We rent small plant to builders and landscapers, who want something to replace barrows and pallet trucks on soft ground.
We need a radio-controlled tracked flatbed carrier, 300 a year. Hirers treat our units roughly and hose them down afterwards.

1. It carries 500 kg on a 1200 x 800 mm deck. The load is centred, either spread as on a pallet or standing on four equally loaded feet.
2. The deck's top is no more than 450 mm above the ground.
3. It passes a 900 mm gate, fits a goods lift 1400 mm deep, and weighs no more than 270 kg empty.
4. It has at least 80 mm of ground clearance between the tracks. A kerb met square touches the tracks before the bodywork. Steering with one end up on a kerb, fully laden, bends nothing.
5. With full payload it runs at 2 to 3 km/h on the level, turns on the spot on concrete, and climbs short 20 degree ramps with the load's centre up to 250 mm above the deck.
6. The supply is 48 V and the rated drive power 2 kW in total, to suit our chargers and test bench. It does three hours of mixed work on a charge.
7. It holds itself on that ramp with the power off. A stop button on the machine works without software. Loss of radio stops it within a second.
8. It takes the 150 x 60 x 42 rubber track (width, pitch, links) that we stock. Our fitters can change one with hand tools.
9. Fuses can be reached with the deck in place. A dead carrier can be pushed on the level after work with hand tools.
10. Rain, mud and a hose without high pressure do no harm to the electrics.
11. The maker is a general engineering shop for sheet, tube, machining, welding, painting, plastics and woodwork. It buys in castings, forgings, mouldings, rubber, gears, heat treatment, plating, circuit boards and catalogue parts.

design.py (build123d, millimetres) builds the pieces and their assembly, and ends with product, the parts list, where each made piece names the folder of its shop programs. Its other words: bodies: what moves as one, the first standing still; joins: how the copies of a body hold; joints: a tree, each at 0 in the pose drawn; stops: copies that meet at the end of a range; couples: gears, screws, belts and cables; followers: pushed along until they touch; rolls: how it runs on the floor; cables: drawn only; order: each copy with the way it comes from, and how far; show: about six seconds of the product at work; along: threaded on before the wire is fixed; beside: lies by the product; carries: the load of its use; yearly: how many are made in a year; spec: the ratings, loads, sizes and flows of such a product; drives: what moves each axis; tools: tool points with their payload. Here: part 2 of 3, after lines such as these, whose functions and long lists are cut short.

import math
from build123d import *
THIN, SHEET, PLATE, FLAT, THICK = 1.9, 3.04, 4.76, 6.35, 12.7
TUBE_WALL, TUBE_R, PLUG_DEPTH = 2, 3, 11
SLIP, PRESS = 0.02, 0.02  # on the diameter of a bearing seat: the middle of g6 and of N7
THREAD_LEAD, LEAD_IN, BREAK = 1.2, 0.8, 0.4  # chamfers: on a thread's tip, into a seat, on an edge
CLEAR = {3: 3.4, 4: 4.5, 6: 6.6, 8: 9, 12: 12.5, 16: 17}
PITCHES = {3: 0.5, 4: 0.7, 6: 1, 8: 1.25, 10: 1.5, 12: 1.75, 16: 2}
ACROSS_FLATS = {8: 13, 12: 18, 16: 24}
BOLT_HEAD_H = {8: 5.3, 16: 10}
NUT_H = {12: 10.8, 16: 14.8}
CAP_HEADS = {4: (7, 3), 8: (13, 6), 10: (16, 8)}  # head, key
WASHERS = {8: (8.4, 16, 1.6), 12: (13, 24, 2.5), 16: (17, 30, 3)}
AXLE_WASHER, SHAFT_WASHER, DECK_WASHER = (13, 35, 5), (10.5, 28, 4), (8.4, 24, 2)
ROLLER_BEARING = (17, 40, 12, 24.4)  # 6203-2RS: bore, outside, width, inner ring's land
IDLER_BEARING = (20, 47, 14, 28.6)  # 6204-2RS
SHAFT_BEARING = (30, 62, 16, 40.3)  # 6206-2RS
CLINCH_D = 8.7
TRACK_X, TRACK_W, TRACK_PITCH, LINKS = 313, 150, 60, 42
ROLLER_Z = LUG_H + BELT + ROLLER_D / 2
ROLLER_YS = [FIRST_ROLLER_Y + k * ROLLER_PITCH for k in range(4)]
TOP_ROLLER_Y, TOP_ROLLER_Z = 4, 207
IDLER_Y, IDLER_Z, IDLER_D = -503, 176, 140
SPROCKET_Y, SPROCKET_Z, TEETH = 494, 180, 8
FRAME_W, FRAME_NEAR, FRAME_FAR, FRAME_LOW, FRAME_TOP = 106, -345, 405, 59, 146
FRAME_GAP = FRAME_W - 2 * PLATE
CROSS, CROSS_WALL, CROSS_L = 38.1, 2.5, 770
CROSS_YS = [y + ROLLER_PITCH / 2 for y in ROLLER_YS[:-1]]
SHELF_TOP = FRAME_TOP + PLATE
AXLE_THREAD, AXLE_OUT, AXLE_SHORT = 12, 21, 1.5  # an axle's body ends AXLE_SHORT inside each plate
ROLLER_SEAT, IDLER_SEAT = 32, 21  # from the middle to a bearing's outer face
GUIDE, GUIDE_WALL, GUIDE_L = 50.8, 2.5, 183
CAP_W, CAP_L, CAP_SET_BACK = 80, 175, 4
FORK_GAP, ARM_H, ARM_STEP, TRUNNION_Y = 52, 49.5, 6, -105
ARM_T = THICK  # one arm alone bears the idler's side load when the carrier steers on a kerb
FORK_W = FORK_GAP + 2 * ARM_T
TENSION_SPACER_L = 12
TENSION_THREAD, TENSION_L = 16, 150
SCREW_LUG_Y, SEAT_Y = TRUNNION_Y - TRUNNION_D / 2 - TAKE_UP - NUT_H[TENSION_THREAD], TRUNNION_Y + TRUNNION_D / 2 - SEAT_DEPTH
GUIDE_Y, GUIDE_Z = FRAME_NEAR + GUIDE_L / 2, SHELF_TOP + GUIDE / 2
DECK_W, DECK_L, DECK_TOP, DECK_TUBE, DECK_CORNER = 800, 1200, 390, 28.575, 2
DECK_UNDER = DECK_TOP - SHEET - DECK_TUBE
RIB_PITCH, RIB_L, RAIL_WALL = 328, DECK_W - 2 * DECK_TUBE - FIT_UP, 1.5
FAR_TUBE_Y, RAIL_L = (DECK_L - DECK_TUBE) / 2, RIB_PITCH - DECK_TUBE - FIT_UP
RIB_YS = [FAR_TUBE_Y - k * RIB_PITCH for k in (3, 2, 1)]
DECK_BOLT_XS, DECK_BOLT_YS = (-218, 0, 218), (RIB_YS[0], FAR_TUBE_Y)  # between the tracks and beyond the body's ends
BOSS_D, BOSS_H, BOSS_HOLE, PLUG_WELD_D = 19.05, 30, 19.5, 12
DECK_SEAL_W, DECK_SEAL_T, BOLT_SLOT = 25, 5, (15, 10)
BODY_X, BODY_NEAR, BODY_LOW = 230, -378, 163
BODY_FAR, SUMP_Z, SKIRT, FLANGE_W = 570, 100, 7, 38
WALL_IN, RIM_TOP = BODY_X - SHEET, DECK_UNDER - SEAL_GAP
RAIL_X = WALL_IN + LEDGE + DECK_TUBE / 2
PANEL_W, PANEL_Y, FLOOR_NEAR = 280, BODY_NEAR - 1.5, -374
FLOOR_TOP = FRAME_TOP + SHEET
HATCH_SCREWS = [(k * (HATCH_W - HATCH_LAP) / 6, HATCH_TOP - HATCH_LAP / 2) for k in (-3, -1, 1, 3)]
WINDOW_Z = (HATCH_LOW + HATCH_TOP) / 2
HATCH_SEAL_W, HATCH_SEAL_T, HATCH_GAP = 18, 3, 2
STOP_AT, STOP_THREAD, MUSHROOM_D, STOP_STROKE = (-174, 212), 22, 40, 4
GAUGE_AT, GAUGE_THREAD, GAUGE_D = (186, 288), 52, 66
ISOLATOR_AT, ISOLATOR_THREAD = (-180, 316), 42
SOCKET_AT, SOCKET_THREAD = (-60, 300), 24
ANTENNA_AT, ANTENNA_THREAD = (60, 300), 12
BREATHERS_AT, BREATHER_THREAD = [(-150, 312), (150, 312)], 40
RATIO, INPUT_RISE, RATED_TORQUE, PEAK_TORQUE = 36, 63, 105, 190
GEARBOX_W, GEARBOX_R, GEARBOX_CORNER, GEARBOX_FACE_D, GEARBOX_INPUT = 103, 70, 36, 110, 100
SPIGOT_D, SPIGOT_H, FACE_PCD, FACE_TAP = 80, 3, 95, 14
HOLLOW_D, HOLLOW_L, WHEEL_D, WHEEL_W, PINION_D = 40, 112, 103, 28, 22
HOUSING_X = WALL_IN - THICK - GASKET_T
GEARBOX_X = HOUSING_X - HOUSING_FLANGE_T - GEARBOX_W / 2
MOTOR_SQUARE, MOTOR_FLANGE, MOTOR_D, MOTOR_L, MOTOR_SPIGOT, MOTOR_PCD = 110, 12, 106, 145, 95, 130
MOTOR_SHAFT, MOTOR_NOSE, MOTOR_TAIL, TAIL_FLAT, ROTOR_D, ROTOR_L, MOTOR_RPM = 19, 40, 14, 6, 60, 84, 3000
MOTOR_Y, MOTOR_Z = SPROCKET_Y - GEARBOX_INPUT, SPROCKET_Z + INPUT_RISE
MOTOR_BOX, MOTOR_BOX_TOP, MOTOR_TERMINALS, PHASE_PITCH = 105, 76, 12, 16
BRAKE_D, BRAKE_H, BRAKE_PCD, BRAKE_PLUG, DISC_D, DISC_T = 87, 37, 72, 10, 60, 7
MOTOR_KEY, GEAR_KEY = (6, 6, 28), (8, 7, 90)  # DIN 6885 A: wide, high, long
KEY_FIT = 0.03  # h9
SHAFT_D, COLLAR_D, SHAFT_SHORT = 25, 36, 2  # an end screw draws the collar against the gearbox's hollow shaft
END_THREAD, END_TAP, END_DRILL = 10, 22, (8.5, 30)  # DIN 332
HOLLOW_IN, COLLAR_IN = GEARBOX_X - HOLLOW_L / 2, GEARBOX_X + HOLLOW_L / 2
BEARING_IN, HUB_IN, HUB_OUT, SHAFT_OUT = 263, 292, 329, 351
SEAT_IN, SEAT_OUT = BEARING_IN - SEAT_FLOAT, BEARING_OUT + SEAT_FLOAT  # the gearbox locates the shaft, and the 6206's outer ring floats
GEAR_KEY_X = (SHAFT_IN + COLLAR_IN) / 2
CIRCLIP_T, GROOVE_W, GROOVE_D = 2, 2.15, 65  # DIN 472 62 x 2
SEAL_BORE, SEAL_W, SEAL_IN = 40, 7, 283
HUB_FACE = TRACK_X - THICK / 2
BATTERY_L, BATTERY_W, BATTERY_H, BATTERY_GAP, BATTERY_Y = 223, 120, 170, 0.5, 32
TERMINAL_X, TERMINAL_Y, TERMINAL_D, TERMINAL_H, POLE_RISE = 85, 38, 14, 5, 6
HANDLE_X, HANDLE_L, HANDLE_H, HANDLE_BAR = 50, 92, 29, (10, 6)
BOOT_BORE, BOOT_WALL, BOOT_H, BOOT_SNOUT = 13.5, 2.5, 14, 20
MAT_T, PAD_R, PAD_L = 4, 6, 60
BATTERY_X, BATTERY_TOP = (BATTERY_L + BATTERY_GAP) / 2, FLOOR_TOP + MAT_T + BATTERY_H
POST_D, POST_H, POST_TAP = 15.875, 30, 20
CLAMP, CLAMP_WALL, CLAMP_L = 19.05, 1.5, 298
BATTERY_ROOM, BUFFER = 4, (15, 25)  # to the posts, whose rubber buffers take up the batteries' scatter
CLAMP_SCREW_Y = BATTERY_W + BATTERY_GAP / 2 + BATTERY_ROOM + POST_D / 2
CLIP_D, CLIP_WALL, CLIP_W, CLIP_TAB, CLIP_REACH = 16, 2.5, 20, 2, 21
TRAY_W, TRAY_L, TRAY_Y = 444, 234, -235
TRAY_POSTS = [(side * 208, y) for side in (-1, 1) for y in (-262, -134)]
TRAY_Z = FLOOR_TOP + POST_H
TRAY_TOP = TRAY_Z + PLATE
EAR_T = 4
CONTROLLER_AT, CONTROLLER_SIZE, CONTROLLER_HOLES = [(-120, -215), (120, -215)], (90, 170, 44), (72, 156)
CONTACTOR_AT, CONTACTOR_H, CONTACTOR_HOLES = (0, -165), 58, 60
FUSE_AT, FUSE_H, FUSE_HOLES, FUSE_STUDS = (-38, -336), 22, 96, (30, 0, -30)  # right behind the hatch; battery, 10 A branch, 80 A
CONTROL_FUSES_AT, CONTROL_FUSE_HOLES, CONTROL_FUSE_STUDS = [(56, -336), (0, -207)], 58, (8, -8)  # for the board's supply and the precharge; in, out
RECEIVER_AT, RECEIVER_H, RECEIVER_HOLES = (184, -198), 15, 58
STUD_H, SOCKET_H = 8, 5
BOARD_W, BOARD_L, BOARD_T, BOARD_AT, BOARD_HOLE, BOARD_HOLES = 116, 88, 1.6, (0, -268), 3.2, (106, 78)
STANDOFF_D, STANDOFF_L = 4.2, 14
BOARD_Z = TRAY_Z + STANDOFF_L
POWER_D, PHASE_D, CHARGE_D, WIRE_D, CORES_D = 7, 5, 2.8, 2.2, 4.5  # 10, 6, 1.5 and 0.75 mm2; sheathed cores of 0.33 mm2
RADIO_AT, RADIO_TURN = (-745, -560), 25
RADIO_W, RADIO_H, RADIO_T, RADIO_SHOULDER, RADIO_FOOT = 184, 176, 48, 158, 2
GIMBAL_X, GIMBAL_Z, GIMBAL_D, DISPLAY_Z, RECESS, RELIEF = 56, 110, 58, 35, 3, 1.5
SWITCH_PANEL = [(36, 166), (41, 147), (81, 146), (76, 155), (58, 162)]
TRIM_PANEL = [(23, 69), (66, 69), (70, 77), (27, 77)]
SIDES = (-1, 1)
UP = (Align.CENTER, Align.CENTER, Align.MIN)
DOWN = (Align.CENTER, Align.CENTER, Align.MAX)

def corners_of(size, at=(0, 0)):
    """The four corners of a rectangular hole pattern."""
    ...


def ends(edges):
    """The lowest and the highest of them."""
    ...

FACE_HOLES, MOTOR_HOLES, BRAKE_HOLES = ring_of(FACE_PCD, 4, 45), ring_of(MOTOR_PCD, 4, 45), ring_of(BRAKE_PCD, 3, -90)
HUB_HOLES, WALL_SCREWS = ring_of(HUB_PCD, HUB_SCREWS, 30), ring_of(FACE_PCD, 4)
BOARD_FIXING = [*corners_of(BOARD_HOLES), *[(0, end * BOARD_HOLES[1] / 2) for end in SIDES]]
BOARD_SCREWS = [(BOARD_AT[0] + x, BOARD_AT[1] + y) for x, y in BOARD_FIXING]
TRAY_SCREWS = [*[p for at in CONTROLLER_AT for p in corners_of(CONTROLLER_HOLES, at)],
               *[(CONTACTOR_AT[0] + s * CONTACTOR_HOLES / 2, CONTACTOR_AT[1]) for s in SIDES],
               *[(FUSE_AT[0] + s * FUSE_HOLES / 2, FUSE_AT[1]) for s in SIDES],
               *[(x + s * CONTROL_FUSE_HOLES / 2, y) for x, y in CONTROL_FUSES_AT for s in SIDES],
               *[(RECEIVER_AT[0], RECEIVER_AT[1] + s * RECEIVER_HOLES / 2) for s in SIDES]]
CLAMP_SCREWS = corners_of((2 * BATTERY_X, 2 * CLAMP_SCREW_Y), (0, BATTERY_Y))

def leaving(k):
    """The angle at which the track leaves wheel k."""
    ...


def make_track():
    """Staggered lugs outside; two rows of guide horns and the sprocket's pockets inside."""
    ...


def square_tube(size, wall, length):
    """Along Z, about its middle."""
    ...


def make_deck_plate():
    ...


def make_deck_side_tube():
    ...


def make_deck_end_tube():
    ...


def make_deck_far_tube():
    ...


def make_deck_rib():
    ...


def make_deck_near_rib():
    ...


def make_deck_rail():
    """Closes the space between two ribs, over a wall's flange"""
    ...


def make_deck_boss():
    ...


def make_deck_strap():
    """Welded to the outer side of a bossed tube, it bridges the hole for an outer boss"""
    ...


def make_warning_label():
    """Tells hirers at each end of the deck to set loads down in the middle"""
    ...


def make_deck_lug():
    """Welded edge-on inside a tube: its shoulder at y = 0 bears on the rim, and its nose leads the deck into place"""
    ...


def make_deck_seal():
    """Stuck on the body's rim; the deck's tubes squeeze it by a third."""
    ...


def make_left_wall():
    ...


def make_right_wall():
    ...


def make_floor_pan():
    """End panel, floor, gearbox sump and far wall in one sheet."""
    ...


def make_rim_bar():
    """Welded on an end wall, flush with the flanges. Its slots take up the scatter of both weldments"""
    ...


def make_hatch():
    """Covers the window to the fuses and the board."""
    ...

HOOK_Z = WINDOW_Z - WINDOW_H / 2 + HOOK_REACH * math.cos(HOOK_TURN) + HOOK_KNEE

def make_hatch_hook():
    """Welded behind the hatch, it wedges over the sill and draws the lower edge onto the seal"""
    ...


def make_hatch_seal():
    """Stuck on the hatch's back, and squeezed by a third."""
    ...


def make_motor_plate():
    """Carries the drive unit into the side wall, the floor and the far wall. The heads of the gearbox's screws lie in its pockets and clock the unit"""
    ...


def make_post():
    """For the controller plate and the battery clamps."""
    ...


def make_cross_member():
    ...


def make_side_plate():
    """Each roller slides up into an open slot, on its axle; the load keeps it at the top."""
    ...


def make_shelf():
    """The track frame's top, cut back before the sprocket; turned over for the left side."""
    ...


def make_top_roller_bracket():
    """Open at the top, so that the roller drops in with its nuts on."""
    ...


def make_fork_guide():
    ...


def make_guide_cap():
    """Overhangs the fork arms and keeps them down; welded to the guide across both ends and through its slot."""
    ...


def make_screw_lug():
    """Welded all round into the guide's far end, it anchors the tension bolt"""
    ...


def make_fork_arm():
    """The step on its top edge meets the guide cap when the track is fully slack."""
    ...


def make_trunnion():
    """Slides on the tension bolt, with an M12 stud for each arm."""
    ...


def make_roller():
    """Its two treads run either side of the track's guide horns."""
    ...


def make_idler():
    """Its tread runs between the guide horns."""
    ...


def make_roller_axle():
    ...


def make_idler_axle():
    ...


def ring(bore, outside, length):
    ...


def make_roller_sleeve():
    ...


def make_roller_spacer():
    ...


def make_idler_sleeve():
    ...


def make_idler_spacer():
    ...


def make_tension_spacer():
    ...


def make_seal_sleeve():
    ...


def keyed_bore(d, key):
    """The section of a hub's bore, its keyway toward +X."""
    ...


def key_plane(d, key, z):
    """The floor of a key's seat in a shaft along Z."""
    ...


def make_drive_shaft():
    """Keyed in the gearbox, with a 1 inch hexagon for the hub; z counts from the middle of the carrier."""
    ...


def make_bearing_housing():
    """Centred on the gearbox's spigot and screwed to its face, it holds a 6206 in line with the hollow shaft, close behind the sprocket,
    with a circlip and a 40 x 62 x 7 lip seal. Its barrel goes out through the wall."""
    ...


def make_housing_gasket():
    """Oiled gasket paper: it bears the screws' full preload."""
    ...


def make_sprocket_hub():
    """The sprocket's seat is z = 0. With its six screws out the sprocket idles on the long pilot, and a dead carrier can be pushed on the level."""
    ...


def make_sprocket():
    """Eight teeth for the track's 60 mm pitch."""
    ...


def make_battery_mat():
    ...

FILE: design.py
def make_battery_pad():
    """An offcut of the deck's sponge strip, low on the wall. A row of blocks has 7 mm of room, which two pads take up; the blocks' chamfers ride over them."""
    with BuildPart() as pad:
        Box(PAD_L, DECK_SEAL_W, DECK_SEAL_T, align=UP)
    return pad.part


def make_clamp_bar():
    blank = square_tube(CLAMP, CLAMP_WALL, CLAMP_L)
    with BuildPart() as bar:
        add(blank)
        with Locations(Plane.XZ), Locations(*[(0, end * CLAMP_SCREW_Y) for end in SIDES]):
            Hole(CLEAR[8] / 2)
    return bar.part


def make_controller_plate():
    """Spreads the controllers' heat; tapped M4, and reamed for the board's standoffs."""
    with BuildPart() as plate:
        with BuildSketch():
            with Locations((0, TRAY_Y)):
                RectangleRounded(TRAY_W, TRAY_L, 8)
            with Locations(*TRAY_POSTS):
                Circle(CLEAR[8] / 2, mode=Mode.SUBTRACT)
        extrude(amount=PLATE)
        with Locations(*TRAY_SCREWS):
            Hole(4 / 2)
        with Locations(*BOARD_SCREWS):
            Hole(STANDOFF_D / 2)
    return plate.part


def make_interface_board():
    """5 V supply, stick mixer, precharge, and the switches for contactor and brakes."""
    with BuildPart() as board:
        with BuildSketch():
            Rectangle(BOARD_W, BOARD_L)
            with Locations(*BOARD_FIXING):
                Circle(BOARD_HOLE / 2, mode=Mode.SUBTRACT)
        extrude(amount=BOARD_T)
    return board.part


# ---------------------------------------------------------------- Bought drive units

RUN = 0.1  # play inside a bought unit
INPUT_AXIS = Plane((-GEARBOX_INPUT, INPUT_RISE, 0), (0, 0, 1), (1, 0, 0))  # from the motor's seat into the gearbox
PINION_L, PINION_NECK, PINION_NECK_L = 150, 32, 46
MOTOR_KEY_Z = MOTOR_NOSE - MOTOR_KEY[2] / 2 - 4


def make_gearbox_case():
    """The output runs along Z, the input along X above it; the stages between them are left out"""
    with BuildPart() as case:
        with BuildSketch():
            RectangleRounded(2 * GEARBOX_R, 2 * GEARBOX_R, GEARBOX_CORNER)
        extrude(amount=GEARBOX_W / 2 - 12, both=True)
        Cylinder(GEARBOX_FACE_D / 2, GEARBOX_W)
        Cylinder((SPIGOT_D - SLIP) / 2, GEARBOX_W + 2 * SPIGOT_H)
        with Locations(INPUT_AXIS):
            Cylinder(32, GEARBOX_INPUT + GEARBOX_R, align=UP)
            with Locations(*[(0, 0, 55 + 16 * k) for k in range(7)]):
                Cylinder(38, 4, align=UP)  # cooling fins
        with BuildSketch(INPUT_AXIS):
            RectangleRounded(MOTOR_SQUARE, MOTOR_SQUARE, 8)
            with Locations(*MOTOR_HOLES):
                Circle(8 / 2, mode=Mode.SUBTRACT)
        extrude(amount=MOTOR_FLANGE + 2)
        Cylinder(WHEEL_D / 2 + 6, WHEEL_W + RUN, mode=Mode.SUBTRACT)
        Hole((HOLLOW_D + RUN) / 2)
        with Locations(INPUT_AXIS):
            Cylinder(MOTOR_SPIGOT / 2 + RUN / 2, SPIGOT_H + 1, align=UP, mode=Mode.SUBTRACT)
            Cylinder((PINION_NECK + RUN) / 2, SPIGOT_H + 2 + PINION_NECK_L + RUN, align=UP, mode=Mode.SUBTRACT)
            Cylinder((PINION_D + RUN) / 2, PINION_L + RUN, align=UP, mode=Mode.SUBTRACT)
        with Locations(*[(x, y, side * (GEARBOX_W - FACE_TAP) / 2) for x, y in FACE_HOLES for side in SIDES]):
            Cylinder(8 / 2, FACE_TAP, mode=Mode.SUBTRACT)
    return case.part


def make_gearbox_wheel():
    bore = keyed_bore(SHAFT_D, GEAR_KEY)
    with BuildPart() as wheel:
        Cylinder(HOLLOW_D / 2, HOLLOW_L)
        Cylinder(WHEEL_D / 2, WHEEL_W)
        with BuildSketch():
            add(bore)
        extrude(amount=HOLLOW_L, both=True, mode=Mode.SUBTRACT)
    return wheel.part


def make_gearbox_pinion():
    """Along Z from the motor's seat; the motor's shaft is keyed in its neck."""
    bore = keyed_bore(MOTOR_SHAFT, MOTOR_KEY)
    with BuildPart() as pinion:
        with Locations((0, 0, SPIGOT_H + 2)):
            Cylinder(PINION_NECK / 2, PINION_NECK_L, align=UP)
            Cylinder(PINION_D / 2, PINION_L - SPIGOT_H - 2, align=UP)
        with BuildSketch():
            add(bore)
        extrude(amount=MOTOR_NOSE, mode=Mode.SUBTRACT)
    return pinion.part


def make_motor_stator():
    """Flange face at z = 0, body toward -Z, terminal box toward +Y."""
    with BuildPart() as stator:
        with BuildSketch():
            RectangleRounded(MOTOR_SQUARE, MOTOR_SQUARE, 8)
            with Locations(*MOTOR_HOLES):
                Circle(CLEAR[8] / 2, mode=Mode.SUBTRACT)
        extrude(amount=-MOTOR_FLANGE)
        Cylinder(MOTOR_SPIGOT / 2, SPIGOT_H, align=UP)
        Cylinder(MOTOR_D / 2, MOTOR_L, align=DOWN)
        with BuildSketch(Plane.XY.offset(-2 * MOTOR_FLANGE)):
            with PolarLocations(MOTOR_D / 2, 24, 7.5):
                Rectangle(8, 6)  # between the cooling fins
        extrude(amount=3 * MOTOR_FLANGE - MOTOR_L, mode=Mode.SUBTRACT)
        with Locations(Plane.XZ.offset(-MOTOR_BOX_TOP)), Locations((0, -MOTOR_BOX)):
            Box(60, 50, MOTOR_BOX_TOP - MOTOR_D / 2 + 10, align=UP)
            with Locations(*[(k * PHASE_PITCH, -MOTOR_TERMINALS) for k in (-1, 0, 1)]):
                Cylinder(3, STUD_H, align=DOWN)
            with Locations((0, MOTOR_TERMINALS)):
                Box(16, 9, SOCKET_H, align=DOWN)
        with Locations((0, 0, -MOTOR_L / 2)):
            Cylinder(ROTOR_D / 2 + 0.5, ROTOR_L + RUN, mode=Mode.SUBTRACT)
        with Locations((0, 0, -(MOTOR_L + ROTOR_L) / 2 - 4)):
            Cylinder(ROTOR_D / 2, 4, align=DOWN, mode=Mode.SUBTRACT)  # room for the Hall board
        Hole((MOTOR_SHAFT + RUN) / 2)
        with Locations(*[(x, y, -MOTOR_L) for x, y in BRAKE_HOLES]):
            Cylinder(4 / 2, 12, align=UP, mode=Mode.SUBTRACT)
    return stator.part


def make_hall_board():
    with BuildPart() as board:
        Cylinder(ROTOR_D / 2, BOARD_T, align=UP)
        Hole(MOTOR_SHAFT / 2 + 3)
        with PolarLocations(ROTOR_D / 2 - 6, 3):
            Box(3, 4, 4, align=UP)
    return board.part


def make_motor_rotor():
    """Keyed at the nose, with a flat on its tail for the brake disc."""
    with BuildPart() as rotor:
        with Locations((0, 0, -MOTOR_L / 2)):
            Cylinder(ROTOR_D / 2, ROTOR_L)
        with Locations((0, 0, MOTOR_NOSE)):
            Cylinder(MOTOR_SHAFT / 2, MOTOR_NOSE + MOTOR_L, align=DOWN)
        with BuildSketch(Plane.XY.offset(-MOTOR_L)):
            Circle(MOTOR_TAIL / 2)
            split(bisect_by=Plane.YZ.offset(TAIL_FLAT), keep=Keep.BOTTOM)
        extrude(amount=-3 * DISC_T)
        with BuildSketch(key_plane(MOTOR_SHAFT, MOTOR_KEY, MOTOR_KEY_Z)):
            SlotOverall(MOTOR_KEY[2], MOTOR_KEY[0])
        extrude(amount=MOTOR_KEY[1], mode=Mode.SUBTRACT)
    return rotor.part


def make_brake_magnet():
    """Springs press the disc on the motor's tail until the coil draws the armature back."""
    with BuildPart() as brake:
        Cylinder(BRAKE_D / 2, BRAKE_H, align=DOWN)
        Cylinder(DISC_D / 2 + 1, DISC_T + 2 * RUN, align=DOWN, mode=Mode.SUBTRACT)
        Hole(MOTOR_TAIL)
        with Locations(*BRAKE_HOLES):
            Hole(CLEAR[4] / 2)
        with Locations((0, BRAKE_D / 2, BRAKE_PLUG - BRAKE_H)):
            Box(14, 2 * SOCKET_H, 10)
    return brake.part


def make_brake_disc():
    with BuildPart() as disc:
        Cylinder(DISC_D / 2, DISC_T, align=DOWN)
        Cylinder(MOTOR_TAIL - 1, 2.5 * DISC_T, align=DOWN)
        with BuildSketch():
            Circle(MOTOR_TAIL / 2)
            split(bisect_by=Plane.YZ.offset(TAIL_FLAT), keep=Keep.BOTTOM)
        extrude(amount=-BRAKE_H, mode=Mode.SUBTRACT)
    return disc.part


# ---------------------------------------------------------------- Bought electrics

def make_battery():
    """Plus is the terminal at -X; two carrying handles stand on its lid"""
    with BuildPart() as battery:
        Box(BATTERY_L, BATTERY_W, BATTERY_H, align=UP)
        fillet(battery.edges().filter_by(Axis.Z), 5)
        chamfer(battery.edges().group_by(Axis.Z)[-1], 1.5)
        chamfer(battery.edges().group_by(Axis.Z)[0], 3)
        with Locations(*[(side * TERMINAL_X, TERMINAL_Y, BATTERY_H) for side in SIDES]):
            Cylinder(TERMINAL_D / 2, TERMINAL_H, align=UP)
        with BuildSketch(*[Plane.YZ.offset(side * HANDLE_X) for side in SIDES]):
            with Locations((0, BATTERY_H)):
                RectangleRounded(HANDLE_L, 2 * HANDLE_H, 2 * HANDLE_BAR[1])
                RectangleRounded(HANDLE_L - 2 * HANDLE_BAR[1], 2 * (HANDLE_H - HANDLE_BAR[1]), HANDLE_BAR[1], mode=Mode.SUBTRACT)
        extrude(amount=HANDLE_BAR[0] / 2, both=True)
    return battery.part


def make_terminal_boot():
    """Stretched over the terminal and its lug; the lead leaves by the snout, toward +Y"""
    snout = Plane.XZ * Pos(0, POLE_RISE)
    with BuildPart() as boot:
        Cylinder(BOOT_BORE / 2 + BOOT_WALL, BOOT_H, align=UP)
        fillet(boot.edges().group_by(Axis.Z)[-1], 2)
        with Locations(snout):
            Cylinder(POWER_D / 2 + 2, BOOT_SNOUT, align=DOWN)
            Cylinder(POWER_D / 2, BOOT_SNOUT, align=DOWN, mode=Mode.SUBTRACT)
        Cylinder(BOOT_BORE / 2, BOOT_H - BOOT_WALL, align=UP, mode=Mode.SUBTRACT)
    return boot.part


CONTROLLER_STUDS = {"minus": (-16, -55), "plus": (16, -55), **{k: (k * PHASE_PITCH, 55) for k in (-1, 0, 1)}}
CONTROLLER_SOCKETS = {"control": (0, -15), "hall": (0, 15)}


def make_motor_controller():
    """Finned case with five power studs and two keyed sockets"""
    width, length, height = CONTROLLER_SIZE
    with BuildPart() as controller:
        Box(width, length, EAR_T, align=UP)
        Box(width, length - 30, height, align=UP)
        with Locations(*[(side * width / 2, 0, z) for side in SIDES for z in range(10, height - 4, 7)]):
            Box(12, length, 4, mode=Mode.SUBTRACT)
        with Locations(*corners_of(CONTROLLER_HOLES)):
            Hole(CLEAR[4] / 2)
        with Locations(*[(x, y, height) for x, y in CONTROLLER_STUDS.values()]):
            Cylinder(4, STUD_H, align=UP)
        with Locations(*[(x, y, height) for x, y in CONTROLLER_SOCKETS.values()]):
            Box(18, 9, SOCKET_H, align=UP)
    return controller.part


CONTACTOR_STUDS = {"in": (-13, 5), "out": (13, 5), "coil": (0, -14)}


def make_contactor():
    with BuildPart() as contactor:
        with BuildSketch():
            SlotCenterToCenter(CONTACTOR_HOLES, 14)
            with GridLocations(CONTACTOR_HOLES, 0, 2, 1):
                Circle(CLEAR[4] / 2, mode=Mode.SUBTRACT)
        extrude(amount=EAR_T)
        Cylinder(23, CONTACTOR_H, align=UP)
        with Locations(*[(x, y, CONTACTOR_H) for x, y in CONTACTOR_STUDS.values()]):
            Cylinder(4, STUD_H, align=UP)
    return contactor.part


def eared_box(width, holes, height):
    """A plastic case with a screw ear at each end."""
    with BuildPart() as case:
        with BuildSketch():
            RectangleRounded(width, holes + 12, 4)
            with GridLocations(0, holes, 1, 2):
                Circle(CLEAR[4] / 2, mode=Mode.SUBTRACT)
        extrude(amount=EAR_T)
        Box(width, holes - 12, height, align=UP)
    return case.part


def fuse_holder(holes, studs):
    case = eared_box(26, holes, FUSE_H)
    with BuildPart() as block:
        add(case)
        with Locations(*[(0, y, FUSE_H) for y in studs]):
            Cylinder(4, STUD_H, align=UP)
    return block.part


RECEIVER_SOCKETS = {"pulses": (0, -14), "antenna": (0, 14)}


def make_receiver():
    case = eared_box(26, RECEIVER_HOLES, RECEIVER_H)
    with BuildPart() as receiver:
        add(case)
        with Locations(*[(x, y, RECEIVER_H) for x, y in RECEIVER_SOCKETS.values()]):
            Box(12, 8, SOCKET_H, align=UP)
    return receiver.part


# Panel parts: thread, bezel, its height, depth behind the panel's face, half the distance between the terminals
PANEL_PARTS = {"Stop switch": (STOP_THREAD, 32, 14, 36, 5), "Gauge": (GAUGE_THREAD, GAUGE_D, 6, 36, 8),
               "Isolator": (ISOLATOR_THREAD, 52, 8, 40, 11), "Charging socket": (SOCKET_THREAD, 34, 8, 26, 5),
               "Antenna": (ANTENNA_THREAD, 40, 14, 16, 0)}
PANEL_NUT_H, PANEL_THREAD_L, STEM_D, STEM_L = 6, 14, 12, 16


def panel_part(thread, bezel, height, depth, spread):
    """Bezel above z = 0, threaded barrel and terminals below."""
    with BuildPart() as part:
        Cylinder(bezel / 2, height, align=UP)
        chamfer(part.edges().group_by(Axis.Z)[-1], 1.5)
        Cylinder(thread / 2, PANEL_THREAD_L, align=DOWN)
        Cylinder(thread / 2 - 1.5, depth, align=DOWN)
        with Locations(*[(x, 0, -depth) for x in sorted({-spread, spread})]):
            Cylinder(3, STUD_H, align=DOWN)
    return part.part


def make_stop_switch():
    blank, height = panel_part(*PANEL_PARTS["Stop switch"]), PANEL_PARTS["Stop switch"][2]
    with BuildPart() as switch:
        add(blank)
        with Locations((0, 0, height)):
            Hole((STEM_D + RUN) / 2, STEM_L)
            with Locations((0, 0, -STEM_L)):
                Cylinder(STEM_D / 2 + 2, STOP_STROKE + 2, align=UP, mode=Mode.SUBTRACT)
    return switch.part


def make_stop_mushroom():
    """z = 0 is the collar's top; it latches when pressed."""
    with BuildPart() as mushroom:
        with BuildSketch(Plane.XZ):
            with BuildLine():
                Polyline((0, 17), (0, STOP_STROKE), (MUSHROOM_D / 2 - 6, STOP_STROKE), (MUSHROOM_D / 2, 8), (MUSHROOM_D / 2, 12))
                TangentArc((0, 17), (MUSHROOM_D / 2, 12), tangent=(1, 0))
            make_face()
        revolve(axis=Axis.Z)
        with Locations((0, 0, STOP_STROKE - STEM_L)):
            Cylinder(STEM_D / 2, STEM_L, align=UP)
            Cylinder(STEM_D / 2 + 1.5, 2, align=UP)
    return mushroom.part


def make_gauge():
    blank, height = panel_part(*PANEL_PARTS["Gauge"]), PANEL_PARTS["Gauge"][2]
    with BuildPart() as gauge:
        add(blank)
        with Locations((0, 0, height)):
            Hole(GAUGE_D / 2 - 6, 2)  # the glass lies back in the bezel
    return gauge.part


def make_isolator():
    """The knob's dog swings a quarter turn in a sector under the bezel"""
    blank, height = panel_part(*PANEL_PARTS["Isolator"]), PANEL_PARTS["Isolator"][2]
    with BuildPart() as isolator:
        add(blank)
        with Locations((0, 0, height)):
            Hole((STEM_D + RUN) / 2, STEM_L)
        with BuildSketch(Plane.XY.offset(height - STEM_L)):
            Circle(STEM_D + 1)
            with Locations((-2, -2)):
                Rectangle(2 * STEM_D, 2 * STEM_D, align=Align.MIN, mode=Mode.INTERSECT)
        extrude(amount=4 + RUN, mode=Mode.SUBTRACT)
    return isolator.part


def make_isolator_knob():
    with BuildPart() as knob:
        Cylinder(18, 4, align=UP)
        Box(34, 10, 16, align=UP)
        Cylinder(STEM_D / 2, STEM_L, align=DOWN)
        with Locations((0, 0, -STEM_L)):
            Box(STEM_D, 4, 4, align=(Align.MIN, Align.CENTER, Align.MIN))
    return knob.part


def make_charging_socket():
    blank, height = panel_part(*PANEL_PARTS["Charging socket"]), PANEL_PARTS["Charging socket"][2]
    with BuildPart() as socket:
        add(blank)
        with Locations((0, 0, height)), PolarLocations(5, 3, 90):
            Hole(1.5, height)
    return socket.part


def make_antenna():
    return panel_part(*PANEL_PARTS["Antenna"])


def make_breather():
    """Lets warm air and the batteries' gas out, through slots under a hood that is open below"""
    r = BREATHER_THREAD / 2
    with BuildPart() as breather:
        Cylinder(r + 6, 12, align=UP)
        chamfer(breather.edges().group_by(Axis.Z)[-1], 1.5)
        Cylinder(r, PANEL_THREAD_L, align=DOWN)
        with Locations((0, 0, 10)):
            Cylinder(r - 3, 2 * r, align=DOWN, mode=Mode.SUBTRACT)
        with Locations(*[(x, 0, 6) for x in range(-12, 13, 6)]):
            Box(4.5, 2 * r, 8, align=(Align.CENTER, Align.MAX, Align.CENTER), mode=Mode.SUBTRACT)
    return breather.part


def panel_nut(thread):
    with BuildPart() as nut:
        with BuildSketch():
            RegularPolygon(thread / 2 + 4, 6 if thread < 30 else 12, major_radius=False)
            Circle(thread / 2, mode=Mode.SUBTRACT)
        extrude(amount=PANEL_NUT_H)
    return nut.part


# ---------------------------------------------------------------- Transmitter, bought

def both_sides(points):
    """An outline on the right, and its mirror image on the left."""
    return [[(side * x, z) for x, z in points[::side]] for side in SIDES]


def make_transmitter():
    """Stands on two feet, its face at y = 0 toward -Y."""
    half = RADIO_W / 2
    with BuildPart() as radio:
        with BuildSketch(Plane.XZ) as outline:
            with BuildLine():
                Polyline((-half, RADIO_SHOULDER), (-half, RADIO_FOOT), (half, RADIO_FOOT), (half, RADIO_SHOULDER))
                ThreePointArc((half, RADIO_SHOULDER), (0, RADIO_H), (-half, RADIO_SHOULDER))
            make_face()
            fillet(outline.vertices(), 16)
        extrude(amount=-RADIO_T)
        fillet(radio.faces().filter_by(Axis.Y).edges(), 5)
        with Locations(*[(side * 66, RADIO_T / 2, 0) for side in SIDES]):
            Box(16, RADIO_T + 2, 10, align=UP)
        with BuildSketch(Plane.XZ.offset(-RADIO_T / 4)):
            Polygon((-38, RADIO_H - 8), (38, RADIO_H - 8), (31, RADIO_H + 7), (24, RADIO_H + 7), (21, RADIO_H + 13), (-21, RADIO_H + 13),
                    (-24, RADIO_H + 7), (-31, RADIO_H + 7), align=None)  # antenna housing
        extrude(amount=-RADIO_T / 2)
        with BuildSketch(Plane.XZ.offset(-RADIO_T / 4)), Locations((0, RADIO_H + 8)):
            SlotOverall(42, 8)  # its front plate
        extrude(amount=RELIEF)
        with BuildSketch(Plane.XZ):
            for points in both_sides(SWITCH_PANEL) + both_sides(TRIM_PANEL):
                Polygon(*points, align=None)
        extrude(amount=-RELIEF, mode=Mode.SUBTRACT)
        with BuildSketch(Plane.XZ):
            with Locations((0, 117)):
                Rectangle(43, 104)  # console
            for side in SIDES:
                with Locations(*[(side * 75, z) for z in (21, 38, 55)]):
                    SlotOverall(23, 11, rotation=side * 15)  # grip ribs
        extrude(amount=RELIEF)
        with BuildSketch(Plane.XZ.offset(RELIEF)):
            Polygon((-12, 107), (12, 107), (20, 115), (20, 151), (-20, 151), (-20, 115), align=None)  # lamp panel
            with Locations((0, 80)):
                RectangleRounded(24, 19, 5)  # power key
            with Locations(*[(side * 16, 95) for side in SIDES]):
                SlotOverall(13, 5, rotation=90)  # trims
        extrude(amount=RELIEF)
        with BuildSketch(Plane.XZ.offset(-RELIEF)), Locations(*[(side * 45, 73) for side in SIDES]):
            SlotOverall(14, 5)  # trims
        extrude(amount=2 * RELIEF)
        with BuildSketch(Plane.XY.offset(97)), Locations((0, -4)):
            Circle(7)  # eye for the neck strap
            Circle(2.4, mode=Mode.SUBTRACT)
        extrude(amount=3)
        with Locations(Plane.XZ):
            with Locations(*[(side * 12, 160) for side in SIDES]):
                Cylinder(6, 12, align=UP)  # dials
            with Locations(*[(side * 61, 154, -RELIEF) for side in SIDES]):
                Cylinder(5, 3, align=UP)
                Cone(1.5, 2.5, 16, align=UP)  # toggles
            with Locations(*[(side * GIMBAL_X, GIMBAL_Z) for side in SIDES]):
                Cylinder(GIMBAL_D / 2, RECESS, align=DOWN, mode=Mode.SUBTRACT)
            with Locations((0, DISPLAY_Z)):
                Box(114, 46, RECESS, align=DOWN, mode=Mode.SUBTRACT)
        with Locations(*[Pos(side * (half - 14), RADIO_T / 2, RADIO_SHOULDER - 6) * Rot(0, side * 30, 0) for side in SIDES]):
            Cone(1.8, 3, 26, align=UP)  # shoulder switches
    return radio.part


def make_gimbal():
    with BuildPart() as gimbal:
        Cylinder(GIMBAL_D / 2, RECESS + 2, align=UP)
        with Locations((0, 0, RECESS + 2)):
            Box(34, 20, 3, align=DOWN, mode=Mode.SUBTRACT)
        Cylinder(2, 24, align=UP)
        with Locations((0, 0, 20)):
            Cylinder(4.5, 12, align=UP)
    return gimbal.part

def make_display():
    """The screen, with three keys on either side."""
    with BuildPart() as display:
        Box(114, 46, RECESS + 1, align=UP)
        with Locations((0, 0, RECESS + 1)):
            Box(72, 39, 1, align=DOWN, mode=Mode.SUBTRACT)
            with GridLocations(75, 0, 2, 1):
                Box(1, 46, 1, align=DOWN, mode=Mode.SUBTRACT)  # seams of the key panels
            with GridLocations(93, 14, 2, 3):
                Cylinder(5, 2, align=UP)
    return display.part


# ---------------------------------------------------------------- Standard parts

def hexagon(d, height):
    """A nut's or bolt head's blank, chamfered at 30 degrees."""
    flats = ACROSS_FLATS[d] / 2
    corner = flats / math.cos(math.pi / 6)
    drop = (corner - flats) * math.tan(math.pi / 6)
    with BuildPart() as blank:
        with BuildSketch():
            RegularPolygon(corner, 6)
        extrude(amount=height)
        with BuildSketch(Plane.XZ):
            Polygon((0, 0), (flats - 0.2, 0), (corner + 0.2, 1.3 * drop), (corner + 0.2, height - 1.3 * drop), (flats - 0.2, height), (0, height), align=None)
        revolve(axis=Axis.Z, mode=Mode.INTERSECT)
    return blank.part


def hex_bolt(d, length):
    head = hexagon(d, BOLT_HEAD_H[d])
    with BuildPart() as bolt:
        add(head)
        Cylinder(d / 2, length, align=DOWN)
        chamfer(bolt.edges().group_by(Axis.Z)[0], 0.6)
    return bolt.part


def hex_nut(d, insert=0):
    blank = hexagon(d, NUT_H[d])
    with BuildPart() as nut:
        add(blank)
        if insert:
            with Locations((0, 0, NUT_H[d])):
                Cone(0.47 * ACROSS_FLATS[d], 0.4 * ACROSS_FLATS[d], insert, align=UP)
        Hole(d / 2)
    return nut.part


def lock_nut(d):
    return hex_nut(d, insert=0.3 * d)


def cap_screw(d, length):
    head, key = CAP_HEADS[d]
    with BuildPart() as screw:
        Cylinder(head / 2, d, align=UP)
        Cylinder(d / 2, length, align=DOWN)
        chamfer(ends(screw.edges()), 0.07 * d)
        with BuildSketch(Plane.XY.offset(d)):
            RegularPolygon(key / 2, 6, major_radius=False)
        extrude(amount=-0.55 * d, mode=Mode.SUBTRACT)
    return screw.part


def round_head_screw(d, length, head, height, key=0):
    """With a hexagon socket of that key, or else a cross recess."""
    with BuildPart() as screw:
        Cylinder(head / 2, height, align=UP)
        fillet(screw.edges().group_by(Axis.Z)[-1], 0.7 * height if key else 0.5 * height)
        Cylinder(d / 2, length, align=DOWN)
        with BuildSketch(Plane.XY.offset(height)):
            if key:
                RegularPolygon(key / 2, 6, major_radius=False)
            else:
                Rectangle(d, d / 4)
                Rectangle(d / 4, d)
        extrude(amount=-0.6 * height, mode=Mode.SUBTRACT)
    return screw.part


def clinch_nut():
    with BuildPart() as nut:
        Cylinder(11 / 2, 4, align=UP)
        Cylinder(CLINCH_D / 2, 0.9, align=DOWN)
        Hole(6 / 2)
    return nut.part


def inner_ring(bearing):
    return ring(bearing[0], bearing[3], bearing[2])


def outer_ring(bearing):
    return ring(bearing[3] + 0.5, bearing[1], bearing[2])


def parallel_key(width, height, length):
    with BuildPart() as key:
        with BuildSketch():
            SlotOverall(length - RUN, width - KEY_FIT)
        extrude(amount=height)
    return key.part


def tube_plug(tube, wall):
    """As fitted: its ribs are squeezed in the tube's bore."""
    with BuildPart() as cap:
        for size, radius, height in ((tube, TUBE_R, 3), (tube - 2 * wall, TUBE_R - wall, -PLUG_DEPTH)):
            with BuildSketch():
                RectangleRounded(size, size, radius)
            extrude(amount=height)
        chamfer(ends(cap.edges()), BREAK)
    return cap.part


def make_cable_clip():
    """Its tab lies on z = 0, and its loop hangs toward +X."""
    outside = CLIP_D / 2 + CLIP_WALL
    with BuildPart() as clip:
        with BuildSketch(Plane.XZ):
            with Locations((-CLIP_W / 2, 0)):
                Rectangle(CLIP_REACH + CLIP_W / 2, CLIP_TAB, align=Align.MIN)
            with Locations((CLIP_REACH, CLIP_TAB - outside)):
                Circle(outside)
                Circle(CLIP_D / 2, mode=Mode.SUBTRACT)
        extrude(amount=CLIP_W / 2, both=True)
        Cylinder(8.4 / 2, CLIP_TAB, align=UP, mode=Mode.SUBTRACT)
    return clip.part


def make_circlip():
    with BuildPart() as clip:
        with BuildSketch():
            Circle(GROOVE_D / 2)
            Circle(GROOVE_D / 2 - 4.5, mode=Mode.SUBTRACT)
            Rectangle(GROOVE_D, 12, align=(Align.MIN, Align.CENTER), mode=Mode.SUBTRACT)
        extrude(amount=CIRCLIP_T)
    return clip.part


def make_lip_seal():
    """As fitted: its rubber skin is 0.25 over the bore, and its lip is sprung onto the sleeve."""
    lip, case = SEAL_BORE / 2, SHAFT_BEARING[1] / 2
    with BuildPart() as seal:
        with BuildSketch(Plane.XZ):
            Polygon((lip, 2), (lip + 1.5, 1), (lip + 2.5, SEAL_W - 1.5), (case - 1.5, SEAL_W - 1.5), (case - 1.5, 0), (case, 0), (case, SEAL_W),
                    (lip + 1, SEAL_W), (lip, 3), align=None)
        revolve(axis=Axis.Z)
    return seal.part


# ---------------------------------------------------------------- Places

def upright(x, y=0, z=0):
    """For a plate drawn in y and z: its thickness runs toward +x."""
    return Plane((x, y, z), (0, 1, 0), (1, 0, 0)).location


def pair(side, gap, thickness):
    """Where the inner and the outer of two plates begin that stand gap apart about a track's middle."""
    return [side * TRACK_X + way * side * (gap + thickness) / 2 - thickness / 2 for way in SIDES]


def lengthwise(x, y, z, way=1):
    """Z along the carrier, Y up."""
    return Plane((x, y, z), (-way, 0, 0), (0, way, 0)).location


def on_axle(wheel, out):
    """Both ends of a wheel's axle, inner one first, Z away from the wheel."""
    side, y, z = wheel
    return [Plane((side * (TRACK_X + way * out), y, z), (0, 1, 0), (side * way, 0, 0)).location for way in SIDES]


def on_shaft(side, x, turning=True):
    """Z outward on the sprocket's axis; what turns has a tooth where the track runs on."""
    angle = leaving(-1) if turning else 0
    return Plane((side * x, SPROCKET_Y, SPROCKET_Z), (0, math.cos(angle), math.sin(angle)), (side, 0, 0)).location


def on_motor(side, z=0):
    """Z from the motor's flange into the gearbox."""
    return lengthwise(side * GEARBOX_X, MOTOR_Y + z, MOTOR_Z)


def on_tension_bolt(side, y, way=-1):
    return lengthwise(side * TRACK_X, y, IDLER_Z, way)


ROLLERS = [(side, y, z) for side in SIDES for y, z in [*[(y, ROLLER_Z) for y in ROLLER_YS], (TOP_ROLLER_Y, TOP_ROLLER_Z)]]
IDLERS = [(side, IDLER_Y, IDLER_Z) for side in SIDES]
TRUNNIONS = [(side, TRUNNION_Y, IDLER_Z) for side in SIDES]
AXLES = [*[(wheel, FRAME_W / 2) for wheel in ROLLERS], *[(wheel, FORK_W / 2) for wheel in IDLERS]]
DECK_BOLTS = [(x, y) for y in DECK_BOLT_YS for x in DECK_BOLT_XS]
RAILS = [(side * RAIL_X, y + RIB_PITCH / 2) for side in SIDES for y in RIB_YS]
LUG_ROOTS = [*[((side * (RAIL_X - DECK_TUBE / 2), y + (DECK_TUBE + FLAT) / 2), (-side, 0)) for side in SIDES for y in RIB_YS[1:]],
             *[((0, y - end * DECK_TUBE / 2), (0, -end)) for y, end in zip(DECK_BOLT_YS, SIDES)]]  # place, and the way into the body
DECK_LUGS = [Plane((x, y, RIM_TOP), (u, v, 0), (v, -u, 0)).offset(-FLAT / 2).location for (x, y), (u, v) in LUG_ROOTS]
HATCH_Y = PANEL_Y - HATCH_GAP
DECK_MID = DECK_UNDER + DECK_TUBE / 2
BATTERIES = [Pos(side * BATTERY_X, BATTERY_Y + row * (BATTERY_W + BATTERY_GAP) / 2, FLOOR_TOP + MAT_T) * Rot(0, 0, 90 - 90 * row)
             for row in SIDES for side in SIDES]
BATTERY_PADS = [Plane((side * WALL_IN, BATTERY_Y + row * BATTERY_W / 2, FLOOR_TOP + MAT_T + DECK_SEAL_W), (0, 1, 0), (-side, 0, 0)).location
                for row in SIDES for side in SIDES]
# The inner terminals' leads run toward the other row, the outer ones' away from it
BOOTS = [place * Pos(end * TERMINAL_X, TERMINAL_Y, BATTERY_H) * Rot(0, 0, 180 if abs((place * Pos(end * TERMINAL_X)).position.X) < BATTERY_X else 0)
         for place in BATTERIES for end in SIDES]
BREATHERS = [lengthwise(x, BODY_FAR, z) for x, z in BREATHERS_AT]
PANELS = {"Stop switch": lengthwise(STOP_AT[0], BODY_NEAR, STOP_AT[1], -1), "Gauge": lengthwise(GAUGE_AT[0], BODY_NEAR, GAUGE_AT[1], -1),
          "Isolator": lengthwise(ISOLATOR_AT[0], BODY_NEAR, ISOLATOR_AT[1], -1),
          "Charging socket": lengthwise(SOCKET_AT[0], BODY_FAR, SOCKET_AT[1]), "Antenna": lengthwise(ANTENNA_AT[0], BODY_FAR, ANTENNA_AT[1])}
BEHIND_PANEL = Pos(0, 0, -SHEET - PANEL_NUT_H)
RADIO = Pos(*RADIO_AT) * Rot(0, 0, RADIO_TURN)


def copies(piece, places):
    return [place * piece for place in places]


if __name__ == "__main__":
    assembly = Compound(children=[
        Location((0, 0, 0)) * make_floor_pan(),  # Floor pan-1
        Location((0, 0, 0)) * make_left_wall(),  # Left wall-1
        Location((0, 0, 0)) * make_right_wall(),  # Right wall-1
        *copies(make_motor_plate(), [upright(s * (WALL_IN - THICK / 2) - THICK / 2, SPROCKET_Y, SPROCKET_Z) for s in SIDES]),  # Motor plate
        *copies(make_rim_bar(), [Pos(0, y, RIM_TOP - FLAT) * Rot(0, 0, turn) for y, turn in zip(DECK_BOLT_YS, (180, 0))]),  # Rim bar
        *copies(make_post(), [Pos(x, y, FLOOR_TOP) for x, y in TRAY_POSTS + CLAMP_SCREWS]),  # Post
        *copies(make_cross_member(), [upright(0, y, FRAME_TOP - CROSS / 2) for y in CROSS_YS]),  # Cross member
        *copies(make_side_plate(), [upright(x) for s in SIDES for x in pair(s, FRAME_GAP, PLATE)]),  # Side plate
        *copies(make_shelf(), [Pos(-TRACK_X, 0, SHELF_TOP) * Rot(0, 180, 0), Pos(TRACK_X, 0, FRAME_TOP)]),  # Shelf
        *copies(make_top_roller_bracket(), [upright(x, TOP_ROLLER_Y, TOP_ROLLER_Z) for s in SIDES for x in pair(s, FRAME_GAP, PLATE)]),  # Top roller bracket
        *copies(make_fork_guide(), [lengthwise(s * TRACK_X, GUIDE_Y, GUIDE_Z) for s in SIDES]),  # Fork guide
        *copies(make_guide_cap(), [Pos(s * TRACK_X, FRAME_NEAR + CAP_SET_BACK + CAP_L / 2, SHELF_TOP + GUIDE) for s in SIDES]),  # Guide cap
        *copies(make_screw_lug(), [lengthwise(s * TRACK_X, SCREW_LUG_Y, GUIDE_Z, -1) for s in SIDES]),  # Screw lug

        Location((0, 0, DECK_TOP - SHEET)) * make_deck_plate(),  # Deck plate-1
        *copies(make_deck_side_tube(), [lengthwise(s * (DECK_W - DECK_TUBE) / 2, 0, DECK_MID, -s) for s in SIDES]),  # Deck side tube
        Rot(0, 0, 90) * lengthwise(-FAR_TUBE_Y, 0, DECK_MID, 1) * make_deck_end_tube(),  # Deck end tube-1
        Rot(0, 0, 90) * lengthwise(FAR_TUBE_Y, 0, DECK_MID, -1) * make_deck_far_tube(),  # Deck far tube-1
        upright(0, RIB_YS[0], DECK_MID) * make_deck_near_rib(),  # Deck near rib-1
        *copies(make_deck_rib(), [upright(0, y, DECK_MID) for y in RIB_YS[1:]]),  # Deck rib
        *copies(make_deck_rail(), [lengthwise(x, y, DECK_MID) for x, y in RAILS]),  # Deck rail
        *copies(make_deck_boss(), [Pos(x, y, RIM_TOP + BOSS_H) * Rot(180, 0, 0) for x, y in DECK_BOLTS]),  # Deck boss
        *copies(make_deck_lug(), DECK_LUGS),  # Deck lug
        *copies(make_deck_strap(), [lengthwise(x, y + end * DECK_TUBE / 2, DECK_MID, end) for y, end in zip(DECK_BOLT_YS, SIDES) for x in DECK_BOLT_XS[::2]]),  # Deck strap
        *copies(make_warning_label(), [lengthwise(0, end * DECK_L / 2, DECK_MID, end) for end in SIDES]),  # Warning label
        Location((0, sum(DECK_BOLT_YS) / 2, RIM_TOP)) * make_deck_seal(),  # Deck seal-1
        *copies(ring(*DECK_WASHER), [Pos(x, y, RIM_TOP - FLAT - DECK_WASHER[2]) for x, y in DECK_BOLTS]),  # Deck washer
        *copies(hex_bolt(8, 25), [Pos(x, y, RIM_TOP - FLAT - DECK_WASHER[2]) * Rot(180, 0, 0) for x, y in DECK_BOLTS]),  # Deck bolt

        *copies(make_roller(), [on_axle(w, 0)[1] for w in ROLLERS]),  # Roller
        *copies(outer_ring(ROLLER_BEARING), [p for w in ROLLERS for p in on_axle(w, ROLLER_SEAT - ROLLER_BEARING[2])]),  # Roller outer ring
        *copies(inner_ring(ROLLER_BEARING), [p for w in ROLLERS for p in on_axle(w, ROLLER_SEAT - ROLLER_BEARING[2])]),  # Roller inner ring
        *copies(make_roller_sleeve(), [on_axle(w, ROLLER_BEARING[2] - ROLLER_SEAT)[1] for w in ROLLERS]),  # Roller sleeve
        *copies(make_roller_spacer(), [p for w in ROLLERS for p in on_axle(w, ROLLER_SEAT)]),  # Roller spacer
        *copies(make_roller_axle(), [on_axle(w, 0)[1] for w in ROLLERS]),  # Roller axle
        *copies(make_idler(), [on_axle(w, 0)[1] for w in IDLERS]),  # Idler
        *copies(outer_ring(IDLER_BEARING), [p for w in IDLERS for p in on_axle(w, IDLER_SEAT - IDLER_BEARING[2])]),  # Idler outer ring
        *copies(inner_ring(IDLER_BEARING), [p for w in IDLERS for p in on_axle(w, IDLER_SEAT - IDLER_BEARING[2])]),  # Idler inner ring
        *copies(make_idler_sleeve(), [on_axle(w, IDLER_BEARING[2] - IDLER_SEAT)[1] for w in IDLERS]),  # Idler sleeve
        *copies(make_idler_spacer(), [p for w in IDLERS for p in on_axle(w, IDLER_SEAT)]),  # Idler spacer
        *copies(make_idler_axle(), [on_axle(w, 0)[1] for w in IDLERS]),  # Idler axle
        *copies(ring(*AXLE_WASHER), [p for w, out in AXLES for p in on_axle(w, out)]),  # Axle washer
        *copies(lock_nut(AXLE_THREAD), [p for w, out in AXLES for p in on_axle(w, out + AXLE_WASHER[2])]),  # Axle nut

        *copies(make_fork_arm(), [upright(x, IDLER_Y, IDLER_Z) for s in SIDES for x in pair(s, FORK_GAP, ARM_T)]),  # Fork arm
        *copies(make_trunnion(), [on_axle(w, 0)[1] for w in TRUNNIONS]),  # Trunnion
        *copies(ring(*WASHERS[12]), [p for w in TRUNNIONS for p in on_axle(w, FORK_W / 2)]),  # Trunnion washer
        *copies(lock_nut(12), [p for w in TRUNNIONS for p in on_axle(w, FORK_W / 2 + WASHERS[12][2])]),  # Trunnion nut
        *copies(ring(*WASHERS[16]), [on_tension_bolt(s, SCREW_LUG_Y - THICK) for s in SIDES]),  # Tension washer
        *copies(hex_bolt(TENSION_THREAD, TENSION_L), [on_tension_bolt(s, SCREW_LUG_Y - THICK - WASHERS[16][2]) for s in SIDES]),  # Tension bolt
        *copies(hex_nut(TENSION_THREAD), [on_tension_bolt(s, SCREW_LUG_Y, 1) for s in SIDES]),  # Lock nut
        *copies(make_tension_spacer(), [on_tension_bolt(s, SEAT_Y, 1) for s in SIDES]),  # Tension spacer
        *copies(lock_nut(TENSION_THREAD), [on_tension_bolt(s, SEAT_Y + TENSION_SPACER_L, 1) for s in SIDES]),  # Tension nut
        *copies(tube_plug(GUIDE, GUIDE_WALL), [lengthwise(s * TRACK_X, FRAME_NEAR, GUIDE_Z, -1) for s in SIDES]),  # Guide plug

        *copies(make_gearbox_case(), [upright(s * GEARBOX_X, SPROCKET_Y, SPROCKET_Z) for s in SIDES]),  # Gearbox case
        *copies(make_gearbox_wheel(), [on_shaft(s, GEARBOX_X) for s in SIDES]),  # Gearbox wheel
        *copies(make_gearbox_pinion(), [on_motor(s) for s in SIDES]),  # Gearbox pinion
        *copies(make_motor_stator(), [on_motor(s) for s in SIDES]),  # Motor stator
        *copies(make_motor_rotor(), [on_motor(s) for s in SIDES]),  # Motor rotor
        *copies(make_hall_board(), [on_motor(s, -(MOTOR_L + ROTOR_L) / 2 - 8) for s in SIDES]),  # Hall board
        *copies(parallel_key(*MOTOR_KEY), [on_motor(s) * key_plane(MOTOR_SHAFT, MOTOR_KEY, MOTOR_KEY_Z).location for s in SIDES]),  # Motor key
        *copies(cap_screw(8, 25), [on_motor(s, -MOTOR_FLANGE) * Pos(*p) * Rot(180, 0, 0) for s in SIDES for p in MOTOR_HOLES]),  # Motor screw
        *copies(make_brake_magnet(), [on_motor(s, -MOTOR_L) for s in SIDES]),  # Brake magnet
        *copies(make_brake_disc(), [on_motor(s, -MOTOR_L - RUN) for s in SIDES]),  # Brake disc
        *copies(cap_screw(4, 45), [on_motor(s, -MOTOR_L - BRAKE_H) * Pos(*p) * Rot(180, 0, 0) for s in SIDES for p in BRAKE_HOLES]),  # Brake screw
        *copies(make_drive_shaft(), [on_shaft(s, 0) for s in SIDES]),  # Drive shaft
        *copies(parallel_key(*GEAR_KEY), [on_shaft(s, 0) * key_plane(SHAFT_D, GEAR_KEY, GEAR_KEY_X).location for s in SIDES]),  # Gearbox key
        *copies(ring(*SHAFT_WASHER), [on_shaft(s, HOLLOW_IN - SHAFT_WASHER[2]) for s in SIDES]),  # Shaft washer
        *copies(cap_screw(END_THREAD, 25), [on_shaft(s, HOLLOW_IN - SHAFT_WASHER[2]) * Rot(180, 0, 0) for s in SIDES]),  # Shaft screw
        *copies(make_housing_gasket(), [on_shaft(s, HOUSING_X, False) for s in SIDES]),  # Housing gasket
        *copies(make_bearing_housing(), [on_shaft(s, HOUSING_X, False) for s in SIDES]),  # Bearing housing
        *copies(cap_screw(8, 25), [on_shaft(s, HOUSING_X, False) * Pos(*p) for s in SIDES for p in FACE_HOLES]),  # Gearbox screw
        *copies(ring(*WASHERS[8]), [on_shaft(s, BODY_X, False) * Pos(*p) for s in SIDES for p in WALL_SCREWS]),  # Housing washer
        *copies(cap_screw(8, 30), [on_shaft(s, BODY_X + WASHERS[8][2], False) * Pos(*p) for s in SIDES for p in WALL_SCREWS]),  # Housing screw
        *copies(outer_ring(SHAFT_BEARING), [on_shaft(s, BEARING_IN) for s in SIDES]),  # Shaft outer ring
        *copies(inner_ring(SHAFT_BEARING), [on_shaft(s, BEARING_IN) for s in SIDES]),  # Shaft inner ring
        *copies(make_circlip(), [on_shaft(s, SEAT_OUT) for s in SIDES]),  # Circlip
        *copies(make_lip_seal(), [on_shaft(s, SEAL_IN) for s in SIDES]),  # Lip seal
        *copies(make_seal_sleeve(), [on_shaft(s, HUB_IN) * Rot(180, 0, 0) for s in SIDES]),  # Seal sleeve
        *copies(make_sprocket_hub(), [on_shaft(s, HUB_FACE) for s in SIDES]),  # Sprocket hub
        *copies(make_sprocket(), [on_shaft(s, HUB_FACE) for s in SIDES]),  # Sprocket
        *copies(cap_screw(8, 25), [on_shaft(s, HUB_FACE + THICK) * Pos(*p) for s in SIDES for p in HUB_HOLES]),  # Sprocket screw
        *copies(ring(*AXLE_WASHER), [on_shaft(s, HUB_OUT) for s in SIDES]),  # Hub washer
        *copies(lock_nut(AXLE_THREAD), [on_shaft(s, HUB_OUT + AXLE_WASHER[2]) for s in SIDES]),  # Hub nut
        *copies(make_track(), [Pos(s * TRACK_X) for s in SIDES]),  # Track

        Location((0, BATTERY_Y, FLOOR_TOP)) * make_battery_mat(),  # Battery mat-1
        *copies(ring(*BUFFER, POST_H - MAT_T), [Pos(x, y, FLOOR_TOP + MAT_T) for x, y in CLAMP_SCREWS]),  # Post buffer
        *copies(make_battery_pad(), BATTERY_PADS),  # Battery pad
        *copies(make_battery(), BATTERIES),  # Battery
        *copies(make_terminal_boot(), BOOTS),  # Terminal boot
        *copies(make_clamp_bar(), [lengthwise(s * BATTERY_X, BATTERY_Y, BATTERY_TOP + CLAMP / 2) for s in SIDES]),  # Clamp bar
        *copies(tube_plug(CLAMP, CLAMP_WALL), [lengthwise(s * BATTERY_X, BATTERY_Y + e * CLAMP_L / 2, BATTERY_TOP + CLAMP / 2, e) for s in SIDES for e in SIDES]),  # Tube plug
        *copies(make_cable_clip(), [Pos(x, y, BATTERY_TOP + CLAMP) * Rot(0, 0, 0 if x > 0 else 180) for x, y in CLAMP_SCREWS]),  # Cable clip
        *copies(cap_screw(8, 180), [Pos(x, y, BATTERY_TOP + CLAMP + CLIP_TAB) for x, y in CLAMP_SCREWS]),  # Clamp screw
        Location((0, 0, TRAY_Z)) * make_controller_plate(),  # Controller plate-1
        *copies(cap_screw(8, 20), [Pos(x, y, TRAY_TOP) for x, y in TRAY_POSTS]),  # Plate screw
        *copies(make_motor_controller(), [Pos(x, y, TRAY_TOP) for x, y in CONTROLLER_AT]),  # Motor controller
        Location((*CONTACTOR_AT, TRAY_TOP)) * make_contactor(),  # Contactor-1
        Location((*FUSE_AT, TRAY_TOP), (0, 0, -90)) * fuse_holder(FUSE_HOLES, FUSE_STUDS),  # Fuse block-1
        *copies(fuse_holder(CONTROL_FUSE_HOLES, CONTROL_FUSE_STUDS), [Pos(x, y, TRAY_TOP) * Rot(0, 0, -90) for x, y in CONTROL_FUSES_AT]),  # Control fuse
        Location((*RECEIVER_AT, TRAY_TOP)) * make_receiver(),  # Receiver-1
        *copies(cap_screw(4, 10), [Pos(x, y, TRAY_TOP + EAR_T) for x, y in TRAY_SCREWS]),  # Unit screw
        *copies(ring(3, STANDOFF_D, STANDOFF_L), [Pos(x, y, TRAY_Z) for x, y in BOARD_SCREWS]),  # Standoff
        Location((*BOARD_AT, BOARD_Z)) * make_interface_board(),  # Interface board-1
        *copies(round_head_screw(3, 6, 5.6, 2.4), [Pos(x, y, BOARD_Z + BOARD_T) for x, y in BOARD_SCREWS]),  # Board screw

        PANELS["Stop switch"] * make_stop_switch(),  # Stop switch-1
        PANELS["Stop switch"] * Pos(0, 0, PANEL_PARTS["Stop switch"][2]) * make_stop_mushroom(),  # Stop mushroom-1
        PANELS["Stop switch"] * BEHIND_PANEL * panel_nut(STOP_THREAD),  # Stop switch nut-1
        PANELS["Gauge"] * make_gauge(),  # Gauge-1
        PANELS["Gauge"] * BEHIND_PANEL * panel_nut(GAUGE_THREAD),  # Gauge nut-1
        PANELS["Isolator"] * make_isolator(),  # Isolator-1
        PANELS["Isolator"] * Pos(0, 0, PANEL_PARTS["Isolator"][2]) * make_isolator_knob(),  # Isolator knob-1
        PANELS["Isolator"] * BEHIND_PANEL * panel_nut(ISOLATOR_THREAD),  # Isolator nut-1
        PANELS["Charging socket"] * make_charging_socket(),  # Charging socket-1
        PANELS["Charging socket"] * BEHIND_PANEL * panel_nut(SOCKET_THREAD),  # Charging socket nut-1
        PANELS["Antenna"] * make_antenna(),  # Antenna-1
        PANELS["Antenna"] * BEHIND_PANEL * panel_nut(ANTENNA_THREAD),  # Antenna nut-1
        *copies(make_breather(), BREATHERS),  # Breather
        *copies(panel_nut(BREATHER_THREAD), [place * BEHIND_PANEL for place in BREATHERS]),  # Breather nut
        *copies(clinch_nut(), [lengthwise(x, PANEL_Y + SHEET, z) for x, z in HATCH_SCREWS]),  # Hatch nut
        lengthwise(0, HATCH_Y, 0, -1) * make_hatch(),  # Hatch-1
        Location((0, HATCH_Y, HOOK_Z), (-90, 0, 0)) * make_hatch_hook(),  # Hatch hook-1
        lengthwise(0, HATCH_Y, WINDOW_Z) * make_hatch_seal(),  # Hatch seal-1
        *copies(round_head_screw(6, 12, 10.5, 3.3, 4), [lengthwise(x, HATCH_Y - THIN, z, -1) for x, z in HATCH_SCREWS]),  # Hatch screw

        RADIO * make_transmitter(),  # Transmitter-1
        *copies(make_gimbal(), [RADIO * lengthwise(s * GIMBAL_X, RECESS, GIMBAL_Z, -1) for s in SIDES]),  # Gimbal
        RADIO * lengthwise(0, RECESS, DISPLAY_Z, -1) * make_display(),  # Display-1
    ])


# ---------------------------------------------------------------- Product

def made(name, material, finish, **more):
    return {name: {"folder": name.lower().replace(" ", "_"), "material": material, "finish": finish, **more}}


def thread(male, d, start, end, pitch=None):
    return {"male": male, "d": d, "pitch": pitch or PITCHES[d], "from": list(start), "to": list(end)}


def each(name, *numbers):
    return [f"{name}-{n}" for n in numbers]


def group_of(name, index, count):
    """The copies that belong to the index-th of several like units, count to each."""
    return each(name, *range((index - 1) * count + 1, index * count + 1))


def put(what, way=None, travel=0):
    return {"put": what, "from": list(way), "travel": travel} if way else {"put": what}


def put_by(what, *moves):
    return {"put": what, "path": [list(move) for move in moves]}


STEEL, IRON, YELLOW, BLACK, ZINC = "mild steel S235", "ductile iron", "#e9a800 paint", "black paint", "zinc steel"
GEARBOX = f"helical-bevel gearbox size 063, {RATIO}:1, hollow shaft 25, 200 N m"
MOTOR = "brushless motor 48 V 1000 W 3000 rpm, 110 frame, with Hall sensors"
BRAKE = "spring-applied holding brake size 06, 4 N m, coil 48 V 20 W"
STOP = "emergency stop switch 22 mm, 40 mm mushroom, latching, normally closed, 60 V 3 A"
ISOLATOR = "rotary battery isolator switch 60 V 100 A"
TRANSMITTER = "radio transmitter 2.4 GHz, 7 channels, twin stick"
PANEL_UNITS = {"Stop switch": (STOP, 45), "Gauge": ("battery gauge 48 V, 52 mm", 70), "Isolator": (ISOLATOR, 140),
               "Charging socket": ("charging socket 3 pole 60 V 15 A", 35), "Antenna": ("puck antenna 2.4 GHz", 30)}
